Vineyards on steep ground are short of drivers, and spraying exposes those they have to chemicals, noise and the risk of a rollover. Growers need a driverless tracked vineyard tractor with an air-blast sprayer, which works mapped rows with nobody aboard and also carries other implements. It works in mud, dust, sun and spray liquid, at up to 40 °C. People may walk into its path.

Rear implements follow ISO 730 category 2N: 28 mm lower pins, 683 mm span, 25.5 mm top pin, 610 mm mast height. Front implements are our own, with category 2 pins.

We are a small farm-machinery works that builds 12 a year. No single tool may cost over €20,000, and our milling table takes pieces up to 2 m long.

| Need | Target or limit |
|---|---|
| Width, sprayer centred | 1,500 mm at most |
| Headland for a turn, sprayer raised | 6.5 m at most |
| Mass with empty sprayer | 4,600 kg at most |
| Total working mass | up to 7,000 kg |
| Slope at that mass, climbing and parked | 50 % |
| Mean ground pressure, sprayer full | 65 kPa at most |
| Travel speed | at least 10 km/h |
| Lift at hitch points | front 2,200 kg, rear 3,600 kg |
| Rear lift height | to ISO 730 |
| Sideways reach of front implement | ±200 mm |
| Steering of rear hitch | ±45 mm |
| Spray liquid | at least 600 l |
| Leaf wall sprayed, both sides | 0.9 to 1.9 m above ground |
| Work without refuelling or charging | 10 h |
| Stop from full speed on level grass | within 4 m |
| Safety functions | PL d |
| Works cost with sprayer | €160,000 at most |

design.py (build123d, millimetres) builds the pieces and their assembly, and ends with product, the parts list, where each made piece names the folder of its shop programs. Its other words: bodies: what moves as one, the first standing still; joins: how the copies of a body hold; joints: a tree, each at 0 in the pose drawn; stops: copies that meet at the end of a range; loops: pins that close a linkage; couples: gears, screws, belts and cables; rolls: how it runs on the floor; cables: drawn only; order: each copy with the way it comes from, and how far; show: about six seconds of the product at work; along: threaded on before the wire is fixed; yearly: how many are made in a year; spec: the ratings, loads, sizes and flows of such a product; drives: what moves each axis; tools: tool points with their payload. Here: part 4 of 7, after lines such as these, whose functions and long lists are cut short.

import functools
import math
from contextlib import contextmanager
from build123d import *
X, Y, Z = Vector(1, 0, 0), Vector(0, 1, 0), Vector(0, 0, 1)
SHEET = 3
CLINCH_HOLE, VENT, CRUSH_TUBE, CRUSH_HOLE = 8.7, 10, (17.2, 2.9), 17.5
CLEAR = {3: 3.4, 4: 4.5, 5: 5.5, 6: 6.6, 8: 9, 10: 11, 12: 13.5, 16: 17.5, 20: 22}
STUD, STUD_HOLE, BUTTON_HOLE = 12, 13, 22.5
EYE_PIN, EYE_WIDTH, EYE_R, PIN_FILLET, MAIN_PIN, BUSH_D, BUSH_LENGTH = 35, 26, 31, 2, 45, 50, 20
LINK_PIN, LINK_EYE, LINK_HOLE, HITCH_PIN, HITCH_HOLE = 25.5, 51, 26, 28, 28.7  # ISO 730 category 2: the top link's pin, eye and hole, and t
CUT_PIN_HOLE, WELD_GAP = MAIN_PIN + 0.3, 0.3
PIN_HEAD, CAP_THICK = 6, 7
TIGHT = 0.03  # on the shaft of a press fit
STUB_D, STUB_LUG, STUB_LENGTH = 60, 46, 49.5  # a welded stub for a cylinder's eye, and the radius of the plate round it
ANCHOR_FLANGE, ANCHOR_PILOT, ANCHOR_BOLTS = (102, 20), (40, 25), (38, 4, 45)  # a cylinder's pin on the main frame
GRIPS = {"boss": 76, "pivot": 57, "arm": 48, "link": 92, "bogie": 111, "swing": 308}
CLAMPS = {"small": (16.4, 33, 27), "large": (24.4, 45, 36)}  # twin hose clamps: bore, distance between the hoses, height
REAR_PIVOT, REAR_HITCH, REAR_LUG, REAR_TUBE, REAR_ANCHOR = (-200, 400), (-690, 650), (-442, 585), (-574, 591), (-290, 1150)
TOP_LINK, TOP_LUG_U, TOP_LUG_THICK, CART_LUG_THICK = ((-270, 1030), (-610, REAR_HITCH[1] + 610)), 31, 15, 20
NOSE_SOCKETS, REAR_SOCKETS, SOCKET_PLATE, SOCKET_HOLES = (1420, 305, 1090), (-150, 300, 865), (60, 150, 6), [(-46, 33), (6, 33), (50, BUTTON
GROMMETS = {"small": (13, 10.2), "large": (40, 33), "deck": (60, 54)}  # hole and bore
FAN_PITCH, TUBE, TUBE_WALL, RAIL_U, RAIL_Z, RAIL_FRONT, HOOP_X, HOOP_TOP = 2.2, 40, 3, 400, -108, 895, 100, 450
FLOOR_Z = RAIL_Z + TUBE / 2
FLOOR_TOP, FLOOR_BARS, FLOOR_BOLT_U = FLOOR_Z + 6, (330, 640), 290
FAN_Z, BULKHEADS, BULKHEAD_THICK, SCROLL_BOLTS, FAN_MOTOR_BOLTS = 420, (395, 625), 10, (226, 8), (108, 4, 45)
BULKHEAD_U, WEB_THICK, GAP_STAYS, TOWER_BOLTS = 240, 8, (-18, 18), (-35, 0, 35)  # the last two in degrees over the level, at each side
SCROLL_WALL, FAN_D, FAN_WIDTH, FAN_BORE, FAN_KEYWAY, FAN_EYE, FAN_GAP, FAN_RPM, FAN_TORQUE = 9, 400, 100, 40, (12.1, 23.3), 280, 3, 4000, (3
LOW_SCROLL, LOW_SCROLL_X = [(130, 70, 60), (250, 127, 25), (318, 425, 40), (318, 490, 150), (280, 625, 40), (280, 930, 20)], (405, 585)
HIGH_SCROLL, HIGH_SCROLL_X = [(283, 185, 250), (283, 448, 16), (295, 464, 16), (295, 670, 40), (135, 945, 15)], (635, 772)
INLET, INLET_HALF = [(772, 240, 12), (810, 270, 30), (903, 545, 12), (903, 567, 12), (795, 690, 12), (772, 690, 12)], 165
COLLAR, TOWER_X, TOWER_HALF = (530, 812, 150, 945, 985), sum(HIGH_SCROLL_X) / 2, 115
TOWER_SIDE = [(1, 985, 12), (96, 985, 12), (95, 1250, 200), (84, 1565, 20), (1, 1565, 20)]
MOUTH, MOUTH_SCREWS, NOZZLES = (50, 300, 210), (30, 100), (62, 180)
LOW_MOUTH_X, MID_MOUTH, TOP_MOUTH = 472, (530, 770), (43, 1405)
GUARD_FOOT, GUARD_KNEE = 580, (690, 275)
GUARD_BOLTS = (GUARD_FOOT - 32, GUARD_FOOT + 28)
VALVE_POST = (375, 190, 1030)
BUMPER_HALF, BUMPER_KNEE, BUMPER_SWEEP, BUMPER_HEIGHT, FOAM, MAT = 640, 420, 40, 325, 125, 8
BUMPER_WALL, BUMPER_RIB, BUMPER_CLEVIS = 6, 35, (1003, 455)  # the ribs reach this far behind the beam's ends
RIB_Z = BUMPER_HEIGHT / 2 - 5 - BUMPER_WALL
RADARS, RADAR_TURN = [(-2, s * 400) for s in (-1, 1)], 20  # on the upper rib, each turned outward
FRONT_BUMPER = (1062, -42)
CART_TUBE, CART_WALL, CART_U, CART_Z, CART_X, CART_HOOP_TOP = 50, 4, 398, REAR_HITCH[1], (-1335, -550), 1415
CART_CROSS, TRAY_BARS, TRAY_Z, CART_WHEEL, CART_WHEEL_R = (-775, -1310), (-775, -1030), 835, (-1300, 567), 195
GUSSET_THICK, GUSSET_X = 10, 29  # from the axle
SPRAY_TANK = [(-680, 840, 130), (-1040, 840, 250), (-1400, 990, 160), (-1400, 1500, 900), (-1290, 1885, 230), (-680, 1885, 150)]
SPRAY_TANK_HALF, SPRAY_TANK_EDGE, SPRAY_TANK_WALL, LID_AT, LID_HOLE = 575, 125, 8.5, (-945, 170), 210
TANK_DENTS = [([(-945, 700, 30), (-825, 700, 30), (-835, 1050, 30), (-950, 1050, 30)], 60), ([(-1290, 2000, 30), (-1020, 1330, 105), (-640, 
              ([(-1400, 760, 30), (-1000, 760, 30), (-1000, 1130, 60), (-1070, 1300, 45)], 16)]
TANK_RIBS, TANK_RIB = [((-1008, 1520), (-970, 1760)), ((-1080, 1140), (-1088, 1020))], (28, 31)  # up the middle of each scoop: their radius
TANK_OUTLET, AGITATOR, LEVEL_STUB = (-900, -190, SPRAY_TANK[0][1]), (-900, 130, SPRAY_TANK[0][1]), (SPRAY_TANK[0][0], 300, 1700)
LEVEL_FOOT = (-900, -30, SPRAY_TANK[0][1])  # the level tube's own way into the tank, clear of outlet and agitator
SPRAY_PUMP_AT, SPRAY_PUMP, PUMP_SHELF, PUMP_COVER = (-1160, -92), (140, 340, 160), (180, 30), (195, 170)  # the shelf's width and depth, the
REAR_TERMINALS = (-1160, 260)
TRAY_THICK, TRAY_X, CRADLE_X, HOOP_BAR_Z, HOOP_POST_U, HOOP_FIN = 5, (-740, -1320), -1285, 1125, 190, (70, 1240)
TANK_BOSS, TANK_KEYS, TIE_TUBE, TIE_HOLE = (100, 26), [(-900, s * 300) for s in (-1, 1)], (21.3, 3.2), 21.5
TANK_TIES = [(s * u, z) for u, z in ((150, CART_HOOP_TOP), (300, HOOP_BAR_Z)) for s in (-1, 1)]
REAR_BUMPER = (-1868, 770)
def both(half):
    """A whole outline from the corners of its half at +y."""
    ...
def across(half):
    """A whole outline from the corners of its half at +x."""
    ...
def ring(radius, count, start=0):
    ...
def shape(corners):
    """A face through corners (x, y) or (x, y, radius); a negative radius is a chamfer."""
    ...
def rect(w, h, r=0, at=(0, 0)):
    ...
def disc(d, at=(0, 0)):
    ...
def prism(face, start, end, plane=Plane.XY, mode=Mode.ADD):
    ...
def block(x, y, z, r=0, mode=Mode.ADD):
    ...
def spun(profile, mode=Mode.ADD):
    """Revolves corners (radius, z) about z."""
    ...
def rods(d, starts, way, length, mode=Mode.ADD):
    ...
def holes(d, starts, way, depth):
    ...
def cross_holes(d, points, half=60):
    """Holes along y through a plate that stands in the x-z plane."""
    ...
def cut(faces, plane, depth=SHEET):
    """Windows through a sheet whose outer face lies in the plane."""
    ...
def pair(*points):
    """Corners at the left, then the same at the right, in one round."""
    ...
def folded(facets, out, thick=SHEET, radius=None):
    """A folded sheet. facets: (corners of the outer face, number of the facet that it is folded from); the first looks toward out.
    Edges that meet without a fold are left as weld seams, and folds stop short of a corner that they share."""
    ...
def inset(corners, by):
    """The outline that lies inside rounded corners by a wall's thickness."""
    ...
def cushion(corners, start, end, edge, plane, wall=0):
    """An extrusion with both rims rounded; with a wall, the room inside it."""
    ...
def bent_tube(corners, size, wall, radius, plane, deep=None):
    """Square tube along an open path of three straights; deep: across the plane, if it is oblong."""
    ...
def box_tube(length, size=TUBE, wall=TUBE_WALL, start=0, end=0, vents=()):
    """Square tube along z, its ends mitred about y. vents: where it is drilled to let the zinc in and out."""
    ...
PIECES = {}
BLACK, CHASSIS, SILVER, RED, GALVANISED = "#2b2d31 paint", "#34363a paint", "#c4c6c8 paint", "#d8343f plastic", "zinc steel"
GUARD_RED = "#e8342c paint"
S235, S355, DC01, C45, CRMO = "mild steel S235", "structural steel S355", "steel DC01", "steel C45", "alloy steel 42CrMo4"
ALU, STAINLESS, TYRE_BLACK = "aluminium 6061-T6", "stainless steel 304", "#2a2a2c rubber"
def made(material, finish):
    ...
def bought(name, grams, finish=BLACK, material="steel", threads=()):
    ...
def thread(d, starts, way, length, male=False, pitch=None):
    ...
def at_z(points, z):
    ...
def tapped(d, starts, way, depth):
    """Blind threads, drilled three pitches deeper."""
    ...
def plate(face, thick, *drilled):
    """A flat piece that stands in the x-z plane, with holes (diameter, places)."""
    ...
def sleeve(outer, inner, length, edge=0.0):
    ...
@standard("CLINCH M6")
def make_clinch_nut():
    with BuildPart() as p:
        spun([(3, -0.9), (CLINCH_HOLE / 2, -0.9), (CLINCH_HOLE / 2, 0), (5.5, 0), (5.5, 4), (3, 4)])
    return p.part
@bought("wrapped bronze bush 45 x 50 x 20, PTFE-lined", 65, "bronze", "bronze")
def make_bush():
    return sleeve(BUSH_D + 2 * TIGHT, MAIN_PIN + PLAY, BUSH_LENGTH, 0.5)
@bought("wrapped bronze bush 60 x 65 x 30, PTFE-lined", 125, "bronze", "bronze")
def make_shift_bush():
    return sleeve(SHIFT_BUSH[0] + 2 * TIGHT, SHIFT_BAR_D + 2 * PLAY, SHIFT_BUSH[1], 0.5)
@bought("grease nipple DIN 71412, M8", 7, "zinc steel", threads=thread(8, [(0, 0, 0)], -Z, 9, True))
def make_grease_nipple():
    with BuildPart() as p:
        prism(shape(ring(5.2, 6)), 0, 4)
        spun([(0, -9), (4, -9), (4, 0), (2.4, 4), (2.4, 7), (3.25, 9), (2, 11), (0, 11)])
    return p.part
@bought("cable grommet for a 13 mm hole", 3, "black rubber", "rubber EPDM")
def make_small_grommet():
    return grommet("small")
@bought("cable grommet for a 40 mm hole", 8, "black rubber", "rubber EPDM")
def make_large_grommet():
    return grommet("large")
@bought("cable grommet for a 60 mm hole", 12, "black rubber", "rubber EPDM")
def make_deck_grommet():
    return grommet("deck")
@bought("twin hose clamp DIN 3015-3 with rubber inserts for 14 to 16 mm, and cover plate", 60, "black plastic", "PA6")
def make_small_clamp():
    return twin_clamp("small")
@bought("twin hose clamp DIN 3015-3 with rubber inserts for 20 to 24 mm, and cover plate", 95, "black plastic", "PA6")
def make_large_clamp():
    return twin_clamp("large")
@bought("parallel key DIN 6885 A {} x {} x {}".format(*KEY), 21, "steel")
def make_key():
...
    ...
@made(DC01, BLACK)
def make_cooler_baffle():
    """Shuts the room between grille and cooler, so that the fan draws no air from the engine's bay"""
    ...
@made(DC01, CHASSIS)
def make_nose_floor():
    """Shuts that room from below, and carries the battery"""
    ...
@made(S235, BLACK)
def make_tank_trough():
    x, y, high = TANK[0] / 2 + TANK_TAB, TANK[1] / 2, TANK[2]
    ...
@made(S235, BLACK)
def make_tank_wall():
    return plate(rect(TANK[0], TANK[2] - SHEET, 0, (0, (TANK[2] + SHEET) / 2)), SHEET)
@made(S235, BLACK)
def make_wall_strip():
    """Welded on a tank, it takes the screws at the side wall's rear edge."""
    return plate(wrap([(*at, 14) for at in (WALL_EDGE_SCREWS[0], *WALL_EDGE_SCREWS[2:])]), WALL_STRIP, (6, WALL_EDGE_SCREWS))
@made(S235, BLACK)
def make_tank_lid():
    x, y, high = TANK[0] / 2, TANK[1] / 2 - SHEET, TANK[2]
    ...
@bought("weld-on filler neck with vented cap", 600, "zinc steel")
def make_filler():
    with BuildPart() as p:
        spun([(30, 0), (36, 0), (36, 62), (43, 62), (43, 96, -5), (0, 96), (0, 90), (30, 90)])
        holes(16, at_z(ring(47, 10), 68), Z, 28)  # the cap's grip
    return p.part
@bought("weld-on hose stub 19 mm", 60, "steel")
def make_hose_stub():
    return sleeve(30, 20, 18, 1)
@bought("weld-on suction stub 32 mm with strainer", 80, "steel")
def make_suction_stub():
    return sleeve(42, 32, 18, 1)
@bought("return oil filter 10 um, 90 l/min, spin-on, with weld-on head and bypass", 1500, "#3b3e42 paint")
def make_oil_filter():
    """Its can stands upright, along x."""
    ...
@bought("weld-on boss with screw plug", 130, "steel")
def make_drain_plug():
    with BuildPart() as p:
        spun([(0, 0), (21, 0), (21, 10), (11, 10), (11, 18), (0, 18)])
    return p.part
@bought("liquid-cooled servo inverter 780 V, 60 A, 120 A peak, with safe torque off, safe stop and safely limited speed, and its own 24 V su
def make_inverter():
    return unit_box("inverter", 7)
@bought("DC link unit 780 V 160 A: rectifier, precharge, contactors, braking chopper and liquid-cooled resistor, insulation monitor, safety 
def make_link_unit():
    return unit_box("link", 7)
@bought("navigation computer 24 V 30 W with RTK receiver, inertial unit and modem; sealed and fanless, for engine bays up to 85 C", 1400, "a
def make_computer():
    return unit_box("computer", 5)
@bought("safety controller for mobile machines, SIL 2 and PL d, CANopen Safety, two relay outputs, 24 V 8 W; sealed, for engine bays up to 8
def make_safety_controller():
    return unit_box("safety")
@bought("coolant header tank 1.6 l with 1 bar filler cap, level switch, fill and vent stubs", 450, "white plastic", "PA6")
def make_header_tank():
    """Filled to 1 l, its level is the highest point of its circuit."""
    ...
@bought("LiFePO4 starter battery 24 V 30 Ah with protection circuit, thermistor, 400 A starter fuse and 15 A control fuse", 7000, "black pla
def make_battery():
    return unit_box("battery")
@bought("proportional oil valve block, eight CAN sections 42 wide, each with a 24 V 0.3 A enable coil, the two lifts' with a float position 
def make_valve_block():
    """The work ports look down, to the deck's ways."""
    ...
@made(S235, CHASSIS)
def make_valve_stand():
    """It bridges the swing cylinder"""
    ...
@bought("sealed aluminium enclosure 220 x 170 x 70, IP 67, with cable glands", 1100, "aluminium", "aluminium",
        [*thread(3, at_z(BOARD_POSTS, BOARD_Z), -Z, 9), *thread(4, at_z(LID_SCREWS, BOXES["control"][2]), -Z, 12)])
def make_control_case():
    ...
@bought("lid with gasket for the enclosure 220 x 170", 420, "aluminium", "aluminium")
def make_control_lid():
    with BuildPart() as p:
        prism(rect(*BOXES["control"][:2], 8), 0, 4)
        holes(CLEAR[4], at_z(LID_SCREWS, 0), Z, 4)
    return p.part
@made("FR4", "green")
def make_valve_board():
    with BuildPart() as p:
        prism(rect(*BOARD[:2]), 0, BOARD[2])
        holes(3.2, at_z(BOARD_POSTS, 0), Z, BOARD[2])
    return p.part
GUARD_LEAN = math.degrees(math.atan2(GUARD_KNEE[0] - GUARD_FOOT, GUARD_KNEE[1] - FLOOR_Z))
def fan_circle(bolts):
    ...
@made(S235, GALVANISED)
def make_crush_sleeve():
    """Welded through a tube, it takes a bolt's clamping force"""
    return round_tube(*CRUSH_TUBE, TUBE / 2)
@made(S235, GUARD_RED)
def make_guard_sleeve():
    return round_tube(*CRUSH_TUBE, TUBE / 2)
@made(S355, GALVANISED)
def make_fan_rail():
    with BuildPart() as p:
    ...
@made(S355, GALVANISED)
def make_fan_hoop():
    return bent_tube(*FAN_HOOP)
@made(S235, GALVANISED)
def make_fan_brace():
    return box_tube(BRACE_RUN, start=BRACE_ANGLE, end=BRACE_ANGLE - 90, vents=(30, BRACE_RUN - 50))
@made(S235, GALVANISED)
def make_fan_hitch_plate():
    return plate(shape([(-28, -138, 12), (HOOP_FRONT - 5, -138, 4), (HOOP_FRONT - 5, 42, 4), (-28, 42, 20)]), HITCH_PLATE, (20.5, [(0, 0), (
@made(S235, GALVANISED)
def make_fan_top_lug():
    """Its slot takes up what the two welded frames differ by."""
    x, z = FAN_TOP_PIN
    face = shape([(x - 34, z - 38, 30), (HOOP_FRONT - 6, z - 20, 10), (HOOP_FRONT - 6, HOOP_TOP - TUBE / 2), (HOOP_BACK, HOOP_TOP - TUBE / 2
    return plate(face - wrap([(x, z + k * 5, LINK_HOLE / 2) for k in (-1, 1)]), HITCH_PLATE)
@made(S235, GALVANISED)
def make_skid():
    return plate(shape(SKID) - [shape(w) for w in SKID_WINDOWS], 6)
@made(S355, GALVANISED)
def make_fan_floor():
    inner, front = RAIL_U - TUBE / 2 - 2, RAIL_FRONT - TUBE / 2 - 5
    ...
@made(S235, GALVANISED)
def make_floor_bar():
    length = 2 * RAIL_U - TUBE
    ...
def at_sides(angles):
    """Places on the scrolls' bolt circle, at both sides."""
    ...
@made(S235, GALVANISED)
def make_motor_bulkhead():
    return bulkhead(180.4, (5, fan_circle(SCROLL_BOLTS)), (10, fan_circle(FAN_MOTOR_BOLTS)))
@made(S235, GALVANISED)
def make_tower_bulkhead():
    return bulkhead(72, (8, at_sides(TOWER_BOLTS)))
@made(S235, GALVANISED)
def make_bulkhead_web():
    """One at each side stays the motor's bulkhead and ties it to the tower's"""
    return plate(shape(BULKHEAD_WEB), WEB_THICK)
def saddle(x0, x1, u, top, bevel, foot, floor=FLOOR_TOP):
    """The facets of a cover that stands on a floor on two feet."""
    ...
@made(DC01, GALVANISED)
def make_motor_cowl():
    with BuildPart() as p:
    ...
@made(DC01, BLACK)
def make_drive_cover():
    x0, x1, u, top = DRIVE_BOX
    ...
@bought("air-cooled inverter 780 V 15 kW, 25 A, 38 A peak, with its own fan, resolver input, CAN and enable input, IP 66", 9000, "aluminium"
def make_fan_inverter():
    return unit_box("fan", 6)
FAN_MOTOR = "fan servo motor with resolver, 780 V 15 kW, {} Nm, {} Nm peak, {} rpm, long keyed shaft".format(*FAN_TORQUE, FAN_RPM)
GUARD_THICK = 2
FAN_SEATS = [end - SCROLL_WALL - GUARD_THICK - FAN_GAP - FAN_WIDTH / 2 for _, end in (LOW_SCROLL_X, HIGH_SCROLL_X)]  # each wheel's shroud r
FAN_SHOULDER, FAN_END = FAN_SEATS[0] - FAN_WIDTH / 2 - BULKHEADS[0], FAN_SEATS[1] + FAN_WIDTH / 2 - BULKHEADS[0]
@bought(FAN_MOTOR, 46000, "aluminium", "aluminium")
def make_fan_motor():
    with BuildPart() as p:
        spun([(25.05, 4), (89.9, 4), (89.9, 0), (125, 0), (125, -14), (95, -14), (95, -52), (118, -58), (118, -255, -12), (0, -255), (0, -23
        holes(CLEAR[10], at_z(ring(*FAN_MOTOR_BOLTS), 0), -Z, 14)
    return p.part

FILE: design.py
@bought(FAN_MOTOR, 18000, "steel", threads=thread(12, [(0, 0, FAN_END - 2)], -Z, 26))
def make_fan_shaft():
    with BuildPart() as p:
        spun([(0, -234.8), (60, -234.8), (60, -60), (25, -60), (25, FAN_SHOULDER), (20, FAN_SHOULDER), (20, FAN_END - 2), (0, FAN_END - 2)])
        block((15, 23), (-6, 6), (FAN_SHOULDER + 10, FAN_END - 10))  # key
        holes(12, [(0, 0, FAN_END - 2)], -Z, 26)
    return p.part


@bought("shrouded radial fan wheel 400 x 100, eye 280, keyed bore 40, 4200 rpm", 5600, "aluminium", "aluminium")
def make_fan_wheel():
    half, eye, tip = FAN_WIDTH / 2, FAN_EYE / 2, FAN_D / 2
    with BuildPart() as p:
        for k in range(12):
            add(Rot(0, 0, 30 * k) * Pos(170, 0, 0) * Rot(0, 0, 25) * Box(80, 3, FAN_WIDTH, mode=Mode.PRIVATE))
        spun([(eye + 1, -half), (tip - 1, -half), (tip - 1, half - 20), (eye + 1, half - 3)], Mode.INTERSECT)
        spun([(FAN_BORE / 2, -half), (tip, -half), (tip, 6 - half), (50, 6 - half), (28, 30 - half), (28, half), (FAN_BORE / 2, half)])
        spun([(eye, half - 5), (tip, half - 22), (tip, half - 18), (eye + 5, half), (eye, half)])  # shroud
        fan_keyway(-half, half)
    return p.part


def fan_keyway(start, end):
    wide, reach = FAN_KEYWAY
    block((0, reach), (-wide / 2, wide / 2), (start, end), mode=Mode.SUBTRACT)


@made(ALU, "aluminium")
def make_fan_spacer():
    length = FAN_SEATS[1] - FAN_SEATS[0] - FAN_WIDTH
    with BuildPart() as p:
        add(sleeve(56, FAN_BORE + 0.2, length, 1))
        fan_keyway(0, length)
    return p.part


def moulded(corners, start, end, edge, plane, wall=SCROLL_WALL):
    """A shut hollow body as it leaves the rotational mould."""
    return cushion(corners, start, end, edge, plane) - cushion(corners, start, end, edge, plane, wall)


def mouth_seat(a, b, x, z):
    """The seat of a mouth at height z on the flat between two corners of the left side."""
    run = Vector(0, b[0] - a[0], b[1] - a[1]).normalized()
    return Plane(Vector(x, a[0], a[1]) + run * ((z - a[1]) / run.Z), x_dir=X, z_dir=run.cross(X))


def mirrored(plane, s):
    o, n = plane.origin, plane.z_dir
    return Plane((o.X, s * o.Y, o.Z), x_dir=X, z_dir=(n.X, s * n.Y, n.Z))


SCROLL_MOUTHS = [mirrored(mouth_seat(*LOW_SCROLL[k:k + 2], x, z), s) for s in (-1, 1) for k, x, z in ((1, LOW_MOUTH_X, 280), (4, *MID_MOUTH))]
MOUTH_BOLTS = [(i * MOUTH_SCREWS[0], j * MOUTH_SCREWS[1]) for i in (-1, 1) for j in (-1, 1)]
PILOT, SMALL_PILOT, PORT, GUARD_SCREWS, ACCESS_HOLE = 3.2, 2.6, (40, 250), (163, 4, 45), 20
LIMITER_D, LIMITER_FLANGE = 12, (18, 1)  # these keep the tower's screws from crushing its wall


def air_ports(ports):
    """Slots (plane, width, length) through a moulding's wall."""
    for plane, wide, long in ports:
        cut([rect(wide, long, 8)], plane, SCROLL_WALL)


def mouth_screws(plane):
    holes(PILOT, [plane.from_local_coords((x, y, 1)) for x, y in MOUTH_BOLTS], -plane.z_dir, SCROLL_WALL + 2)


def fan_openings(start, end):
    holes(FAN_D + 16, [(start - 1, 0, FAN_Z)], X, SCROLL_WALL + 2)
    holes(FAN_EYE, [(end + 1, 0, FAN_Z)], -X, SCROLL_WALL + 2)
    holes(SMALL_PILOT, [(end + 1, y, z) for y, z in fan_circle(GUARD_SCREWS)], -X, SCROLL_WALL + 2)


@made(STAINLESS, "stainless steel")
def make_fan_guard():
    """Keeps fingers out of a scroll's eye"""
    vent = lambda start, count: shape(both([(r, round(math.pi * r / count - 1.25, 1)) for r in (start, start + 30)]))
    vents = [Rot(0, 0, 360 * k / count) * vent(start, count) for start, count in ((42, 33), (75, 50), (108, 66)) for k in range(count)]
    with BuildPart() as p:
        prism(disc(350) - disc(72) - vents, 0, GUARD_THICK)
        holes(CLEAR[4], at_z(ring(*GUARD_SCREWS), 0), Z, GUARD_THICK)
    return p.part


LID_SEAT = mouth_seat(*HIGH_SCROLL[-2:], sum(HIGH_SCROLL_X) / 2, 795)
ROTO = {"Side scroll": (across(LOW_SCROLL), *LOW_SCROLL_X, 14, Plane.YZ), "Tower scroll": (across(HIGH_SCROLL), *HIGH_SCROLL_X, 12, Plane.YZ),
        "Air inlet": (INLET, -INLET_HALF, INLET_HALF, 11, Plane.XZ), "Tower duct": (TOWER_SIDE, -TOWER_HALF, TOWER_HALF, 11, Plane.XZ)}
INLET_MOUTH = Plane(((INLET[3][0] + INLET[4][0]) / 2, 0, (INLET[3][1] + INLET[4][1]) / 2), x_dir=Y, z_dir=(INLET[4][1] - INLET[3][1], 0, INLET[3][0] - INLET[4][0]))
DUCT_MOUTH, RISER, RISER_X = Plane((TOP_MOUTH[0], -TOWER_HALF, TOP_MOUTH[1]), x_dir=X, z_dir=-Y), (44, 200), 34
PORTS = {"Side scroll": [(plane, *PORT) for plane in SCROLL_MOUTHS], "Tower scroll": [(Plane((TOWER_X + s * RISER_X, 0, COLLAR[3])), *RISER) for s in (-1, 1)],
         "Air inlet": [(INLET_MOUTH.shift_origin(INLET_MOUTH.from_local_coords((0, k * 46))), 296, 38) for k in (-1, 0, 1)],
         "Tower duct": [(DUCT_MOUTH, *PORT), (Plane((RISER_X, 0, COLLAR[4]), x_dir=X, z_dir=-Z), *RISER)]}


@made("HDPE", RED)
def make_side_scroll():
    with BuildPart() as p:
        add(moulded(*ROTO["Side scroll"]))
        fan_openings(*LOW_SCROLL_X)
        holes(PILOT, [(LOW_SCROLL_X[0] - 1, y, z) for y, z in fan_circle(SCROLL_BOLTS)], X, SCROLL_WALL + 2)
        air_ports(PORTS["Side scroll"])
        for plane in SCROLL_MOUTHS:
            mouth_screws(plane)
    return p.part


@made("HDPE", RED)
def make_tower_scroll():
    with BuildPart() as p:
        add(moulded(*ROTO["Tower scroll"]))
        fan_openings(*HIGH_SCROLL_X)
        holes(LIMITER_D, [(HIGH_SCROLL_X[0] - 1, y, z) for y, z in at_sides(TOWER_BOLTS)], X, SCROLL_WALL + 2)
        holes(ACCESS_HOLE, [(HIGH_SCROLL_X[1] + 1, y, z) for y, z in at_sides(TOWER_BOLTS)], -X, SCROLL_WALL + 2)  # a straight driver reaches its screws through these
        air_ports(PORTS["Tower scroll"])
        seat = mirrored(LID_SEAT, -1)
        holes(40, [seat.origin + seat.z_dir], -seat.z_dir, SCROLL_WALL + 2)
        holes(PILOT, [seat.from_local_coords((x, y, 1)) for x, y in ring(48, 4, 45)], -seat.z_dir, SCROLL_WALL + 2)
    return p.part


@bought("flanged and knurled compression limiter for M8, 12 x 9", 5, "stainless steel", STAINLESS)
def make_limiter():
    r, (outer, thick) = LIMITER_D / 2 + TIGHT, LIMITER_FLANGE
    with BuildPart() as p:
        spun([(CLEAR[8] / 2, -SCROLL_WALL), (r, -SCROLL_WALL, -0.5), (r, 0), (outer / 2, 0), (outer / 2, thick), (CLEAR[8] / 2, thick)])
    return p.part


@bought("ribbed hole plug 20 mm", 3, "black plastic", "LDPE")
def make_hole_plug():
    r = ACCESS_HOLE / 2 + TIGHT
    with BuildPart() as p:
        spun([(0, 0), (r - 2, 0), (r - 2, -8), (r, -8, -0.5), (r, 0), (r + 2, 0), (r + 2, 1.5, -0.5), (0, 1.5)])
    return p.part


@made("HDPE", RED)
def make_air_inlet():
    with BuildPart() as p:
        add(moulded(*ROTO["Air inlet"]))
        holes(FAN_EYE, [(INLET[0][0] - 1, 0, FAN_Z)], X, SCROLL_WALL + 2)
        air_ports(PORTS["Air inlet"])
    return p.part


@made("HDPE", RED)
def make_tower_duct():
    with BuildPart() as p:
        add(moulded(*ROTO["Tower duct"]))
        air_ports(PORTS["Tower duct"])
        mouth_screws(DUCT_MOUTH)
    return p.part


@made("HDPE", RED)
def make_collar():
    x0, x1, half, low, high = COLLAR
    with BuildPart() as p:
        block((x0, x1), (-half, half), (low, high), 20)
        for s in (-1, 1):
            prism(rect(*RISER, 8, (TOWER_X + s * RISER_X, 0)), low, high, mode=Mode.SUBTRACT)
        tapped(12, [(x1, 0, (low + high) / 2)], -X, 26)
    return p.part


@bought("canopy sensor, ultrasonic, two-sided, 24 V, M12 stud", 450, "black plastic", "PA6", thread(STUD, [(0, 0, 0)], -Z, 24, True))
def make_canopy_sensor():
    with BuildPart() as p:
        prism(rect(50, 90, 8, (-22, 0)), 0, 100)
        prism(rect(76, 110, 10, (-22, 0)), 88, 108)
        rods(STUD, [(0, 0, 0)], -Z, 24)
    return p.part


@bought("inspection lid 130 mm", 120, "black plastic", "PP")
def make_inspection_lid():
    with BuildPart() as p:
        spun([(0, 0), (62, 0), (62, 5), (40, 5), (40, 16, -2), (34, 16), (34, 7), (0, 7)])
        for w, h in ((70, 6), (6, 70)):
            prism(rect(w, h), 7, 16)
        holes(5, at_z(ring(48, 4, 45), 0), Z, 5)
    return p.part


@made("PA12", RED)
def make_air_mouth():
    """Printed, as few are made"""
    wide, high, length = MOUTH
    section = lambda w, h, c: shape(both([(-w / 2, h / 2 - 3 * c), (c - w / 2, h / 2), (w / 2 - c, h / 2), (w / 2, h / 2 - 3 * c)]))
    with BuildPart() as p:
        prism(rect(76, PORT[1] + 26, 8), 0, 5)
        loft([Pos(0, 0, z) * section(wide, h, 7) for z, h in ((5, PORT[1] + 10), (90, PORT[1] + 18), (length, high))], ruled=True)
        loft([Pos(0, 0, z) * section(wide - 8, h, 5.5) for z, h in ((0, PORT[1] + 2), (5, PORT[1] + 2), (90, PORT[1] + 10), (length, high - 9))], ruled=True, mode=Mode.SUBTRACT)
        for y in (-105, 0, 105):
            block((2 - wide / 2, wide / 2 - 2), (y - 1.5, y + 1.5), (length - 30, length))  # guide vanes
        holes(5, at_z(MOUTH_BOLTS, 0), Z, 5)
        holes(STUD_HOLE, [(-wide / 2, s * NOZZLES[0], NOZZLES[1]) for s in (-1, 1)], X, 5)
    return p.part


NOZZLE_STEMS = [(-MOUTH[0] / 2, s * NOZZLES[0], NOZZLES[1]) for s in (-1, 1)]


@bought("spray bar with two anti-drip valves, 20 bar", 520, "stainless steel", "stainless steel", thread(12, NOZZLE_STEMS, X, 13, True))
def make_spray_bar():
    with BuildPart() as p:
        rods(12, NOZZLE_STEMS, X, 13)
        rods(26, NOZZLE_STEMS, -X, 26)
        rods(11, NOZZLE_STEMS, -X, 50)
        rods(16, [(-MOUTH[0] / 2 - 50, -130, NOZZLES[1])], Y, 260)
    return p.part


@bought("hollow-cone spray nozzle, M12", 45, "brass", "brass", thread(12, [(0, 0, 0)], Z, 11))
def make_nozzle():
    with BuildPart() as p:
        spun([(6, 0), (10, 0), (10, 26), (0, 26), (0, 11), (6, 11)])
        rods(16, [(0, 0, 17)], X, 26)
    return p.part


@made(S235, GALVANISED)
def make_valve_post():
    with BuildPart() as p:
        add(box_tube(VALVE_POST[2] + 60 - FLOOR_TOP, vents=(15,)))
        holes(CRUSH_HOLE, [(0, -TUBE, VALVE_POST[2] - FLOOR_TOP + z) for z in (-20, 30)], Y, 2 * TUBE)
    return p.part


@bought("section valve manifold with pressure filter, pressure sensor and flow meter, CAN, 24 V, 20 bar", 5400, "#84878a plastic", "PA6", thread(10, [(0, z, 0) for z in (-20, 30)], Z, 16))
def make_section_valves():
    with BuildPart() as p:
        block((-22, 100), (-45, 50), (0, 50), 6)
        for x, high in ((8, 150), (72, 165)):
            rods(44, [(x, 40, 26)], Y, high - 40)
        rods(46, [(2, -45, 25)], -Y, 70)  # the filter's bowl
        holes(10, [(0, z, 0) for z in (-20, 30)], Z, 16)
    return p.part


SPRAYER_BOX = (130, 170, 80)


@bought("sealed implement box IP 67: a 780 V fuse of 32 A, CAN hub, and terminals for the stop circuit", 2400, "#84878a plastic", "aluminium", thread(10, [(0, z, 0) for z in (20, -30)], Z, 16))
def make_sprayer_box():
    with BuildPart() as p:
        prism(rect(*SPRAYER_BOX[:2], 8), 0, SPRAYER_BOX[2])
        holes(10, [(0, z, 0) for z in (20, -30)], Z, 16)
    return p.part


GUARD_LEG = math.dist((GUARD_FOOT, FLOOR_Z), GUARD_KNEE)


@made(S235, GUARD_RED)
def make_guard_leg():
    return box_tube(GUARD_LEG, start=GUARD_LEAN, end=(GUARD_LEAN - 90) / 2)

@made(S235, GUARD_RED)
def make_guard_rail():
    return box_tube(RAIL_FRONT + TUBE / 2 - GUARD_KNEE[0], start=(90 - GUARD_LEAN) / 2)


@made(S235, GUARD_RED)
def make_guard_bar():
    return box_tube(2 * RAIL_U - TUBE)


@made(S355, GUARD_RED)
def make_guard_post():
    with BuildPart() as p:
        add(box_tube(GUARD_KNEE[1] - TUBE / 2 - POST_BASE, wall=POST_WALL))
        holes(CRUSH_HOLE, [(0, -TUBE, z - POST_BASE) for z in POST_BOLTS], Y, 2 * TUBE)
    return p.part


POST_BOLTS, POST_WALL, POST_FOOT, POST_FOOT_BOLTS = (-40, 22, 84, 146, 208), 5, (250, 8), [(RAIL_FRONT, s * 100) for s in (-1, 1)]
POST_BASE = FLOOR_Z + POST_FOOT[1]


@made(S355, GUARD_RED)
def make_post_foot():
    """Bolted on the rail, it takes the bumper's push and twist."""
    with BuildPart() as p:
        prism(rect(TUBE, POST_FOOT[0], 6, (RAIL_FRONT, 0)), FLOOR_Z, POST_BASE)
        holes(CLEAR[10], at_z(POST_FOOT_BOLTS, FLOOR_Z), Z, POST_FOOT[1])
    return p.part


@made(S235, GUARD_RED)
def make_guard_foot():
    return plate(rect(96, 68, 14, (sum(GUARD_BOLTS) / 2, RAIL_Z + 18)), 5, (CLEAR[10], [(x, RAIL_Z) for x in GUARD_BOLTS]))


@made(S235, BLACK)
def make_front_bumper_arm():
    face, low, high, back = FRONT_BUMPER[0] + BUMPER_SWEEP, FRONT_BUMPER[1] - RIB_Z, FRONT_BUMPER[1] + RIB_Z, FRONT_BUMPER[0] - BUMPER_RIB - WELD_GAP
    notch = [(face, high), (back, high), (back, high + BUMPER_WALL + 7), (1075, high + BUMPER_WALL + 7, 3)]  # for the upper rib
    return plate(shape([(RAIL_FRONT - 20, -65, 5), (935, -65, 5), (935, -135, 5), (back, low, 5), (face, low), *notch, (1075, 515, 5), (1030, 515, 5), (985, 480, 5), (985, 500, 3), (935, 500, 5), (935, 235, 5), (RAIL_FRONT - 20, 235, 5)])
                 - shape([(988, 200, 5), (1028, 200, 5), (1022, 385, 4), (994, 385, 4)]), 12, (CLEAR[10], [BUMPER_CLEVIS, *((RAIL_FRONT, z) for z in POST_BOLTS)]))


BUMPER_BACK = [(0, BUMPER_HALF), (BUMPER_SWEEP, BUMPER_KNEE)]


@made(S235, BLACK)
def make_bumper_beam():
    """Its back lies at x = BUMPER_SWEEP in the middle; the foam is bonded to its face."""
    high = RIB_Z + BUMPER_WALL
    panel = lambda a, b: [(*a, -high), (*b, -high), (*b, high), (*a, high)]
    end, knee = BUMPER_BACK
    right = lambda c: (c[0], -c[1])
    with BuildPart() as p:
        add(folded([(panel(knee, right(knee)), None), (panel(knee, end), 0), (panel(right(knee), right(end)), 0)], -X, BUMPER_WALL, 8))
        holes(GROMMETS["small"][0], [(BUMPER_SWEEP, 0, 0)], X, BUMPER_WALL)  # the switch strip's cable
    return p.part


@made(S355, BLACK)
def make_bumper_rib():
    """One along each edge makes a channel of the beam."""
    end, knee = BUMPER_BACK
    with BuildPart() as p:
        prism(shape(both([(-BUMPER_RIB, end[1], 3), end, (*knee, 20)])), 0, BUMPER_WALL)
        holes(STUD_HOLE, at_z(RADARS, 0), Z, BUMPER_WALL)  # in the lower rib they drain it
    return p.part


@made(S355, BLACK)
def make_bumper_end():
    return plate(rect(BUMPER_RIB - 3, 2 * RIB_Z, 0, (-(BUMPER_RIB - 3) / 2, 0)), BUMPER_WALL)


BUMPER_FACE, LEAD_HOLE = both([(-20, BUMPER_HALF, 10), (FOAM, BUMPER_HALF, 14), (FOAM + BUMPER_SWEEP, BUMPER_KNEE - 80, 100)]), 10


def before_beam(face):
    """What of a face lies ahead of the beam and its glue line."""
    (x0, end), (x1, knee) = ((x + BUMPER_WALL + 0.2, y) for x, y in BUMPER_BACK)
    return face & shape(both([(x1, knee + 0.5), (x0, end + 0.5), (2 * FOAM, end + 0.5)]))


@made("foam", "#f7cf1b plastic")
def make_bumper_foam():
    with BuildPart() as p:
        prism(before_beam(shape(inset(BUMPER_FACE, MAT))), -BUMPER_HEIGHT / 2, BUMPER_HEIGHT / 2)
        holes(LEAD_HOLE, [(0, 0, 0)], X, 2 * FOAM)
    return p.part


@bought("safety switch strip, a mat 1490 x 325 x 8 in a yellow skin, two channels, 24 V, trips at 60 N", 3800, "#f7cf1b plastic", "rubber EPDM")
def make_switch_strip():
    """It covers the whole face and both ends. The foam behind it gives the stopping distance from creep speed, to which the radars have slowed the machine."""
    with BuildPart() as p:
        prism(before_beam(shape(BUMPER_FACE) - shape(inset(BUMPER_FACE, MAT - 0.1))), -BUMPER_HEIGHT / 2, BUMPER_HEIGHT / 2)
    return p.part


# ================================================================ tank unit
CART_HOOP_X, CART_TOP = CART_X[1] - CART_TUBE / 2, CART_Z + CART_TUBE / 2
CART_HOOP = (across([(CART_U, CART_TOP), (CART_U, CART_HOOP_TOP)]), CART_TUBE, CART_WALL, 170, Plane.YZ.offset(CART_HOOP_X))


@made(S355, GALVANISED)
def make_cart_rail():
    with BuildPart() as p:
        add(box_tube(CART_X[1] - CART_X[0], CART_TUBE, CART_WALL))
        cross_holes(HITCH_PIN + 0.5, [(0, REAR_HITCH[0] - CART_X[0])])
    return p.part


@made(S355, GALVANISED)
def make_cart_hoop():
    with BuildPart() as p:
        add(bent_tube(*CART_HOOP))
        cross_holes(VENT, [(CART_HOOP_X, CART_TOP + 20)], 450)  # in the webs, which bending leaves alone
        holes(TIE_HOLE, [(CART_HOOP_X - CART_TUBE, *at) for at in TANK_TIES[:2]], X, 2 * CART_TUBE)
    return p.part


@made(S355, GALVANISED)
def make_cart_bar():
    length = 2 * CART_U - CART_TUBE
    return box_tube(length, CART_TUBE, CART_WALL, vents=(20, length - 20))


@made(S235, GALVANISED)
def make_cart_post():
    length = TRAY_Z - CART_TUBE - CART_TOP
    return box_tube(length, CART_TUBE, CART_WALL, vents=(15, length - 15))


(TANK_KNEE, TANK_FLOOR, _), TANK_HEEL = SPRAY_TANK[1:3]
TRAY_SLOPE = math.atan2(TANK_HEEL[1] - TANK_FLOOR, TANK_KNEE - TANK_HEEL[0])
under_slope = lambda x: TANK_FLOOR + (TANK_KNEE - x) * math.tan(TRAY_SLOPE) - TRAY_THICK / math.cos(TRAY_SLOPE)
STRINGER_X = (TRAY_BARS[1] - CART_TUBE / 2, CART_X[1] - CART_TUBE)


@made(S355, GALVANISED)
def make_cart_stringer():
    """With the rail and the posts it makes a girder, 210 deep."""
    length = STRINGER_X[1] - STRINGER_X[0]
    return box_tube(length, CART_TUBE, CART_WALL, vents=(length - 20,))


@made(S235, GALVANISED)
def make_cradle_post():
    length = under_slope(CRADLE_X) - CART_TOP
    return box_tube(length, CART_TUBE, CART_WALL, end=-math.degrees(TRAY_SLOPE), vents=(15, length - 30))


@made(S355, GALVANISED)
def make_hoop_bar():
    length = 2 * CART_U - CART_TUBE
    with BuildPart() as p:
        add(box_tube(length, CART_TUBE, CART_WALL, vents=(20, length - 20)))
        holes(TIE_HOLE, [(-CART_TUBE, 0, length / 2 + y) for y, _ in TANK_TIES[2:]], X, 2 * CART_TUBE)
    return p.part


@made(S235, GALVANISED)
def make_hoop_post():
    length = CART_HOOP_TOP - HOOP_BAR_Z - CART_TUBE
    return box_tube(length, CART_TUBE, CART_WALL, vents=(15, length - 15))


@made(S355, GALVANISED)
def make_hoop_fin():
    """It deepens the hoop's leg where the top link's pull bends it most."""
    x, (deep, top) = STRINGER_X[1], HOOP_FIN
    return plate(shape([(x, TRAY_Z), (x, top), (x - 12, top, 4), (x - deep, TRAY_Z + 110, 60), (x - deep, TRAY_Z)]), 12)


TIE_LENGTH = CART_X[1] - SPRAY_TANK[0][0] - TANK_BOSS[1]


@made(S235, GALVANISED)
def make_tie_sleeve():
    """Welded through the hoop, it reaches back to a boss on the tank"""
    return round_tube(*TIE_TUBE, TIE_LENGTH / 2)


@made(S235, GALVANISED)
def make_cart_tray():
    """A cradle for the tank's floor and its rising back."""
    half, (front, rear) = CART_U + CART_TUBE / 2 + 10, TRAY_X
    edge = lambda x: (x, half, TANK_FLOOR + max(0, TANK_KNEE - x) * math.tan(TRAY_SLOPE))
    with BuildPart() as p:
        add(folded([(pair(edge(front), edge(TANK_KNEE)), None), (pair(edge(TANK_KNEE), edge(rear)), 0)], Z, TRAY_THICK, 8))
        holes(TANK_BOSS[0] + 1, at_z(TANK_KEYS, TRAY_Z), Z, TRAY_THICK)
        holes(80, at_z([TANK_OUTLET[:2], AGITATOR[:2], LEVEL_FOOT[:2]], TRAY_Z), Z, TRAY_THICK)
    return p.part


PUMP_FEET = [(i * 50, j * 140) for i in (-1, 1) for j in (-1, 1)]
PUMP_COVER_SCREWS = [(i * 45, j * (PUMP_COVER[0] + 22)) for i in (-1, 1) for j in (-1, 1)]


@made(S235, GALVANISED)
def make_pump_shelf():
    """A channel between the rails: the pump stands under the tank's floor, so its suction is short and flooded"""
    (x, y), (wide, deep), half = SPRAY_PUMP_AT, PUMP_SHELF, CART_U - CART_TUBE / 2
    edges = [(x + s * wide / 2, half, CART_TOP) for s in (-1, 1)]
    with BuildPart() as p:
        add(folded([(pair(*edges), None), *((pair(edge, (*edge[:2], CART_TOP - deep)), 0) for edge in edges)], Z, TRAY_THICK, 8))
        for d, points in ((CLEAR[10], PUMP_FEET), (CLEAR[6], PUMP_COVER_SCREWS)):
            holes(d, [(x + i, y + j, CART_TOP) for i, j in points], -Z, TRAY_THICK)
        holes(STUD_HOLE, at_z([REAR_TERMINALS], CART_TOP), -Z, TRAY_THICK)
    return p.part


@bought("electric diaphragm spray pump 780 V 3 kW with built-in inverter, CAN and enable input, 70 l/min at 20 bar, 32 mm inlet, with pressure regulator and bypass port", 28000, "#3b3e42 paint", "aluminium",
        thread(10, at_z(PUMP_FEET, 0), Z, 18))
def make_spray_pump():
    wide, length, high = SPRAY_PUMP
    with BuildPart() as p:
        prism(rect(wide, length, 10), 0, 22)
        rods(wide - 2, [(0, -30, 82)], Y, length / 2 + 30)  # motor
        block((-wide / 2, wide / 2), (-length / 2, -25), (22, high), 10)  # pump head
        holes(10, at_z(PUMP_FEET, 0), Z, 18)
    return p.part


@made(DC01, BLACK)
def make_pump_cover():
    """Keeps what runs down the tank off the pump"""
    half = SPRAY_PUMP[0] / 2
    with BuildPart() as p:
        add(folded(saddle(-half, half, *PUMP_COVER, (20, 20), 36, 0), Z))
        holes(CLINCH_HOLE, at_z(PUMP_COVER_SCREWS, 0), Z, SHEET)
    return p.part


@made(S355, GALVANISED)
def make_cart_hitch_plate():
    """The web between rail, stringer and hoop."""
    corners = [(-735, 562, 25), (-640, 562, 40), (CART_X[1] + 12, 690, 20), (CART_X[1] + 12, TRAY_Z - 10, 5), (-700, TRAY_Z - 10, 12), (-795, 720, 20), (-795, 635, 8), (-735, 620, 20)]
    return plate(shape(corners), HITCH_PLATE, (HITCH_HOLE, [REAR_HITCH, (REAR_HITCH[0], 596)]), (2 * VENT, [(CART_HOOP_X, CART_TOP + 20)]))


@made(S235, GALVANISED)
def make_cart_top_lug():
    (x, z), low, high = TOP_LINK[1], HOOP_BAR_Z + CART_TUBE / 2, CART_HOOP_TOP - CART_TUBE / 2
    return plate(shape([(CART_X[1] - CART_TUBE, low), (CART_X[1], low), (CART_X[1], high), (CART_X[1] - CART_TUBE, high), (x - 42, z, 60)]), CART_LUG_THICK, (LINK_HOLE, [TOP_LINK[1]]))


@made(S355, GALVANISED)
def make_axle_plate():
    x, z = CART_WHEEL
    return plate(shape([(x - 35, z - 40, 12), (x + 35, z - 40, 20), (x + 110, CART_TOP - 12, 5), (x - 35, CART_TOP - 12, 5)]), 12, (CLEAR[20], [CART_WHEEL]))


@made(S355, GALVANISED)
def make_axle_gusset():
    """One before and one behind the stub axle's nut make a channel of the plate"""
    outer, top, low = CART_U + CART_TUBE / 2, CART_Z - CART_TUBE / 2, CART_WHEEL[1] - 25
    return plate(shape([(outer, top), (outer - CART_TUBE, top), (outer - CART_TUBE, CART_WHEEL[1] + 15, 20), (outer - 15, low, 5), (outer, low)]), GUSSET_THICK)


CART_WHEEL_NAME = "implement wheel with industrial tyre 16 x 6-8, 16 PR, for 1150 kg, with hub and stub axle"
AXLE_SEAT = CART_U + CART_TUBE / 2 + 12


@bought(CART_WHEEL_NAME, 2200, "steel", threads=thread(20, [(0, 0, 0)], -Z, 39, True))
def make_stub_axle():
    with BuildPart() as p:
        spun([(0, -39), (10, -39), (10, 0), (24, 0), (24, 69.8), (17.5, 69.8), (17.5, 150.2), (24, 150.2), (24, 162), (0, 162)])
    return p.part


@bought(CART_WHEEL_NAME, 5200, SILVER)
def make_cart_rim():
    with BuildPart() as p:
        spun([(17.55, 70), (42, 70), (42, 122), (100, 122), (108, 48), (118, 44), (112, 60), (112, 174), (120, 190), (110, 190), (98, 136), (42, 136), (36, 172, 8), (0, 172), (0, 164), (25, 164), (25, 150), (17.55, 150)])
        add([Pos(x, y, 136) * Solid.extrude(shape(ring(9, 6)), Z * 10) for x, y in ring(62, 4, 45)])
    return p.part


@bought(CART_WHEEL_NAME, 4300, "#5b5a58 rubber", "rubber")
def make_cart_tyre():
    r = CART_WHEEL_R
    with BuildPart() as p:
        spun([(118, 44), (r - 35, 36, 40), (r, 48, 22), (r, 186, 22), (r - 35, 198, 40), (120, 190), (112, 174), (112, 60)])
        prism(disc(2 * r + 2) - disc(2 * r - 14), 112, 122, mode=Mode.SUBTRACT)
        add([Rot(0, 0, 11.25 * k) * Pos(r, 0, 117 + (-1) ** k * 46) * Box(20, 12, 88, mode=Mode.PRIVATE) for k in range(32)], mode=Mode.SUBTRACT)  # the tread's blocks
    return p.part


def tank_recesses(wall):
    """The dents in the tank's skin: a notch and a scoop over and under the waist, on each side."""
    dents = []
    for s in (-1, 1):
        for corners, deep in TANK_DENTS:
            start, end = sorted((s * (SPRAY_TANK_HALF - deep), s * (SPRAY_TANK_HALF + 60)))
            dents.append(cushion(corners, start, end, 28, Plane.XZ, -wall))
    return dents


def creases(part):
    beside = {}
    for face in part.faces():
        for edge in face.edges():
            beside.setdefault(edge, []).append(face.normal_at(edge @ 0.5))
    return [edge for edge, normals in beside.items() if normals[0].dot(normals[-1]) < 0.999]


@functools.cache
def tank_body(wall=0):
    with BuildPart() as p:
        add(cushion(SPRAY_TANK, -SPRAY_TANK_HALF, SPRAY_TANK_HALF, SPRAY_TANK_EDGE, Plane.XZ, wall))
        add(tank_recesses(wall), mode=Mode.SUBTRACT)
        fillet(creases(p.part), 15 - wall)
        for s in (-1, 1):
            for ends in TANK_RIBS:
                (a, b), r = (Vector(x, s * (SPRAY_TANK_HALF - TANK_RIB[1]), z) for x, z in ends), TANK_RIB[0] - wall
                outline = Plane.XZ * shape([(0, -r), (r, -r, r), (r, (b - a).length + r, r), (0, (b - a).length + r)])
                add(Solid.revolve(outline, 360, Axis.Z).moved(Plane(a, x_dir=Y * -s, z_dir=b - a).location))
        fillet(creases(p.part), 12 + wall)
    return p.part


TANK_ROOF = SPRAY_TANK[-1][1]
LID_BOLTS = (LID_HOLE / 2 + 50, 6)


@made("HDPE", RED)
def make_spray_tank():
    """Its front has no flutes, as they would lock the mould"""
    with BuildPart() as p:
        add(tank_body() - tank_body(SPRAY_TANK_WALL))
        holes(LID_HOLE, at_z([LID_AT], TANK_ROOF + 1), -Z, SPRAY_TANK_WALL + 2)
        holes(PILOT, [(LID_AT[0] + x * 0.8, LID_AT[1] + y * 0.8, TANK_ROOF + 1) for x, y in ring(*LID_BOLTS, 30)], -Z, SPRAY_TANK_WALL + 2)
        holes(32, [Vector(TANK_OUTLET) - Z], Z, SPRAY_TANK_WALL + 2)
        holes(22, [Vector(AGITATOR) - Z], Z, SPRAY_TANK_WALL + 2)
        holes(8, [Vector(LEVEL_STUB) + X], -X, SPRAY_TANK_WALL + 2)
        holes(8, [Vector(LEVEL_FOOT) - Z], Z, SPRAY_TANK_WALL + 2)
    return p.part


@bought("spin-weld boss 100 x 26 with a blind M12 insert", 190, "#d8343f plastic", "HDPE", thread(12, [(0, 0, TANK_BOSS[1])], -Z, 20))
def make_tank_boss():
    """On the outside of the wall, which stays whole. Four tie the tank to the hoop, and two key it in the tray"""
    d, high = TANK_BOSS
    with BuildPart() as p:
        spun([(0, 0), (d / 2, 0), (d / 2, 8), (d / 2 - 20, high), (0, high)])
        holes(12, [(0, 0, high)], -Z, 20)
    return p.part


OUTLET_THREAD, OUTLET_HIGH, FILTER_PORT = (42, 2.3), 30, (62, 55)  # G 1 1/4


@bought("spin-weld tank outlet, female G 1 1/4", 60, "black plastic", "HDPE", thread(OUTLET_THREAD[0], [(0, 0, OUTLET_HIGH)], -Z, 24, pitch=OUTLET_THREAD[1]))
def make_tank_outlet():
    r = OUTLET_THREAD[0] / 2
    with BuildPart() as p:
        spun([(16, 0), (36, 0), (36, 6), (28, 6), (28, OUTLET_HIGH, -1), (r, OUTLET_HIGH), (r, OUTLET_HIGH - 24), (16, OUTLET_HIGH - 24)])
    return p.part


@bought("suction filter 50 mesh, 100 l/min, with three-way shut-off and drain valve, G 1 1/4", 900, "black plastic", "PP", thread(OUTLET_THREAD[0], [(0, 0, 0)], -Z, 20, True, OUTLET_THREAD[1]))
def make_suction_filter():
    reach, level = FILTER_PORT
    with BuildPart() as p:
        spun([(16, -20), (OUTLET_THREAD[0] / 2, -20), (OUTLET_THREAD[0] / 2, 0), (34, 0), (34, 70), (46, 70), (46, 88), (40, 88), (40, 160, 12), (12, 160), (12, 178), (0, 178), (0, 60), (16, 60)])
        rods(38, [(20, 0, level)], X, reach - 20)  # to the pump
        block((-8, 8), (30, 62), (level - 22, level + 22), 4)  # the valve's handle
    return p.part


@bought("spin-weld jet agitator with non-return valve, for 19 mm hose", 110, "black plastic", "HDPE")
def make_agitator():
    with BuildPart() as p:
        spun([(4, -70), (10.5, -70, -2), (10.5, 0), (30, 0), (30, 6), (14, 6), (14, 36, -1), (4, 36)])
    return p.part


@bought("spin-weld stub for an 8 mm level tube", 10, "black plastic", "HDPE")
def make_level_stub():
    with BuildPart() as p:
        spun([(4, 0), (16, 0), (16, 4), (6, 4), (6, 16, -1), (4, 16)])
    return p.part


@bought("hinged tank lid 380 mm with vent, gasket and filling basket", 1650, "black plastic", "PP")
def make_tank_lid_ring():
    with BuildPart() as p:
        spun([(LID_HOLE / 2, 0), (190, 0), (190, 14, -4), (140, 22), (138, 5), (112, 5), (112, 26), (50, 36), (48, 50, -4), (0, 50), (0, 20), (LID_HOLE / 2, 14)])
        spun([(0, -130), (85, -130, 10), (LID_HOLE / 2 - 2, -10), (LID_HOLE / 2 - 2, 0), (LID_HOLE / 2, 0), (LID_HOLE / 2, 3), (LID_HOLE / 2 - 4, 3), (LID_HOLE / 2 - 4, -10), (83, -128, 8), (0, -128)])  # basket
        rods(26, [(-70, -168, 26)], X, 140)  # hinge
        for x in (-45, 45):
            block((x - 10, x + 10), (-170, -40), (20, 42), 3)
        holes(5, at_z(ring(LID_BOLTS[0] * 0.8, LID_BOLTS[1], 30), 0), Z, 5)
    return p.part


@made(S235, BLACK)
def make_rear_bumper_arm():
    face = REAR_BUMPER[0] - BUMPER_SWEEP
    return plate(shape([(face, REAR_BUMPER[1] - RIB_Z), (-1820, REAR_BUMPER[1] - RIB_Z, 20), (-1700, 640, 40), (-1600, CART_Z - 20, 40), (CART_X[0], CART_Z - 20), (CART_X[0], CART_Z + 20), (-1560, 700, 80), (-1680, 1020, 15), (-1760, 1020, 15), (-1825, REAR_BUMPER[1] + RIB_Z, 10), (face, REAR_BUMPER[1] + RIB_Z)]), 12)


# ================================================================ where each copy goes, in the order of assembly
PLACES, BODIES, JOINS, STEPS = {}, {"frame": []}, [], [[]]
JOINTS, LOOPS, COUPLES, DRIVES, STOPS, WHEELS = [], [], [], [], [], []
HERE = Location()


def side(s, x, u, z, way=1):
    """A place at one side whose z points outward, or inward for way = -1."""
    return Plane((x, s * u, z), x_dir=X, z_dir=Y * s * way).location


def toward(origin, way, x_dir=None):
    return Plane(origin, x_dir=x_dir, z_dir=way).location


def axis_of(place):
    return place.z_axis.direction


def copy(piece, place, body):
    PLACES.setdefault(piece, []).append(place)
    name = f"{piece}-{len(PLACES[piece])}"
    BODIES.setdefault(body, []).append(name)
    return name


def step(names, way, travel):
    STEPS[-1].append({"put": names, **({"from": [round(v, 6) for v in Vector(way).normalized()], "travel": travel} if STEPS[-1] else {})})


def by_way_of(*moves):
    """The last step's further way out."""
    last = STEPS[-1][-1]
    last["path"] = [[round(v, 3) for v in Vector(move)] for move in (Vector(last.pop("from")) * last.pop("travel"), *moves)]


def fit(piece, place, body, way=None, travel=150, **joins):
    """One copy in one step; it comes from its own +z unless a way is given. joins: weld, press, snap or glue = the other copies."""
    name = copy(piece, place, body)
    step([name], axis_of(place) if way is None else way, travel)
    JOINS.extend([name, other, kind] for kind, others in joins.items() for other in ([others] if isinstance(others, str) else others))
    return name


def fit_unit(parts, way, travel):
    """The parts (piece, place, body) of one bought unit."""
    names = [copy(*part) for part in parts]
    step(names, way, travel)
    return names


@contextmanager
def aside(name, way, travel):
    """What is fitted inside is built on the bench, and then put on as one."""
    STEPS.append([])
    yield
    steps = STEPS.pop()
    STEPS[-1].append({"group": name, "steps": steps})
    step([f"@{name}"], way, travel)


# Screws without a lock nut go in with thread locker, and the flanges of motors and reducers with liquid gasket; neither is drawn
SCREW_NAMES = {"ISO4762": "Cap screw", "ISO7380": "Button screw", "ISO4017": "Bolt", "TAPPING": "Tapping screw"}

def screws(kind, d, length, place, points, body, wet=False):
    size = f"{'' if kind == 'TAPPING' else 'M'}{d}x{length}"
    piece = f"{SCREW_NAMES[kind]} {size}"
    PIECES[piece] = {"bought": f"{kind} {size}", **({"finish": "blackened steel"} if kind == "ISO4762" else {})}
    if wet or kind == "TAPPING":  # spray reaches these
        PIECES[piece].update(material=STAINLESS, finish="stainless steel")
    step([copy(piece, place * Pos(*point), body) for point in points], axis_of(place), length + 5)


def side_screws(kind, d, length, s, u, points, body, frame=HERE):
    screws(kind, d, length, frame * side(s, 0, u, 0), [(x, -s * z) for x, z in points], body)


def nuts(name, place, points, body):
    piece = ("Thin nut " if name.startswith("ISO4035") else "Lock nut ") + name.split()[1]
    PIECES[piece] = {"bought": name}
    step([copy(piece, place * Pos(*point), body) for point in points], axis_of(place), 30)


def clinch(sheet, points, way, body="frame"):
    """Clinch nuts, pressed into the face of a sheet that looks along way."""
    names = [copy("Clinch nut", toward(point, way), body) for point in points]
    step(names, way, 10)
    JOINS.extend([name, sheet, "press"] for name in names)


def sleeves(piece, tube, places, body):
    names = [copy(piece, place, body) for place in places]
    step(names, axis_of(places[0]), TUBE + 5)
    JOINS.extend([name, tube, "weld"] for name in names)


def behind(place, thick):
    return place * Pos(0, 0, -thick) * Rot(180, 0, 0)


def fitting(piece, place, body="frame", thick=SHEET):
    """A sensor, lamp, button or coupling through a panel, with its nut."""
    name, d = fit(piece, place, body, travel=40), PIECES[piece]["threads"][0]["d"]
    if d == STUD:
        nuts("ISO4035 M12", behind(place, thick), [(0, 0)], body)
    else:
        fit("Panel nut" if d == 22 else "Coupling nut", behind(place, thick), body, travel=35 if "coupling" in piece else 20)
    return name


def sockets(at, way, on, *pieces):
    """A plate of couplings that look along the way."""
    fit("Socket plate", Pos(at) * Rot(0, 0, 90), "frame", way, 30, weld=on)
    for piece, (z, _) in zip(pieces, SOCKET_HOLES):
        if piece:
            fitting(piece, toward(Vector(at) + way * SOCKET_PLATE[2] / 2 + Z * z, way, Y), thick=SOCKET_PLATE[2])


def pin(kind, place, body, *moves, press=()):
    """A headed pin, pushed in along the place's z; gives the place of its cap."""
    fit(f"{kind.capitalize()} pin", place, body, -axis_of(place), GRIPS[kind] + (15 if moves else 5), press=press)
    if moves:
        by_way_of(*moves)
    return place * Pos(0, 0, GRIPS[kind] + 0.5)


def stub(place, body, plate_copy):
    """A stub welded through a plate; gives the place of its cap."""
    fit("Eye stub", place, body, travel=30, weld=plate_copy)
    return place * Pos(0, 0, STUB_LENGTH)


def cap(place, body, large=False, *moves):
    fit("Large cap" if large else "Small cap", place, body, travel=20)
    if moves:
        by_way_of(*moves)
    screws("ISO4762", 12 if large else 10, 25, place, [(0, 0, CAP_THICK)], body)


def bush(place, body, seat):
    """Pressed in from the place's z until it is flush."""
    return fit("Bush", place * Pos(0, 0, -BUSH_LENGTH), body, travel=25, press=seat)


def joint(name, kind, on, moves, at, axis, span=None, **more):
    JOINTS.append({"name": name, "type": kind, "on": on, "moves": moves, "at": list(Vector(at)), "axis": list(Vector(axis)), **({"range": list(span)} if span else {}), **more})


def spot(at, y=0):
    return Vector(at[0], y, at[1])


def ram(kind, name, size, on, to, base, tip, hinge, way, travel, ports=1, span=None):
    """A cylinder between two pins, with its two joints and the loop that it closes."""
    line = (tip - base).normalized()
    ahead = hinge.cross(line) * ports
    parts = fit_unit([(f"{kind} barrel", toward(base, line, ahead), f"{name} barrel"), (f"{kind} rod", toward(tip, line, ahead), f"{name} rod")], way, travel)
    out = (tip - base).length - size[2]
    joint(f"{name} base", "hinge", on, f"{name} barrel", base, hinge)
    joint(name, "slide", f"{name} barrel", f"{name} rod", tip, line, span or (-out, size[3] - out))
    LOOPS.append({"between": [f"{name} rod", to], "at": list(tip), "axis": list(hinge)})
    return parts


def ram_force(size, pulls=True):
    """Newtons at 200 bar."""
    return 20 * math.pi / 4 * (size[0] ** 2 - pulls * size[1] ** 2)


def ram_torque(size, pivot, base, tip, count=1):
    line = (Vector(*tip) - Vector(*base)).normalized()
    return round(count * ram_force(size) * abs((Vector(*tip) - Vector(*pivot)).cross(line).Z) / 1000, -2)


def drive(name, by, peak, speed, rated=None, brake=True):
    """A cylinder's brake is its load-holding valve. Its torque changes along the stroke, and is given as it stands here"""
    DRIVES.append({"joint": name, "by": list(by), "rated": rated or round(0.9 * peak, -2), "peak": peak, "speed": speed, "brake": brake})


BOTH = (-1, 1)


def anchor(s, at):
    pad = side(s, at[0], ANCHORS[at], at[1])
    fit("Anchor pin", pad, "frame", travel=40)
    screws("ISO4762", 12, 30, pad, at_z(ring(*ANCHOR_BOLTS), ANCHOR_FLANGE[1] - 13), "frame")


def cap_anchor(s, at):
    cap(side(s, at[0], ANCHORS[at] + ANCHOR_END, at[1]), "frame")


CLAMPED = {}


def hose_clamp(size, line, s, place):
    fit(f"{size.capitalize()} clamp", place, "frame", travel=20)
    screws("ISO4762", 8, {"small": 40, "large": 50}[size], place, [(0, 0, CLAMPS[size][2])], "frame")
    CLAMPED.setdefault((line, s), []).append((size, place))
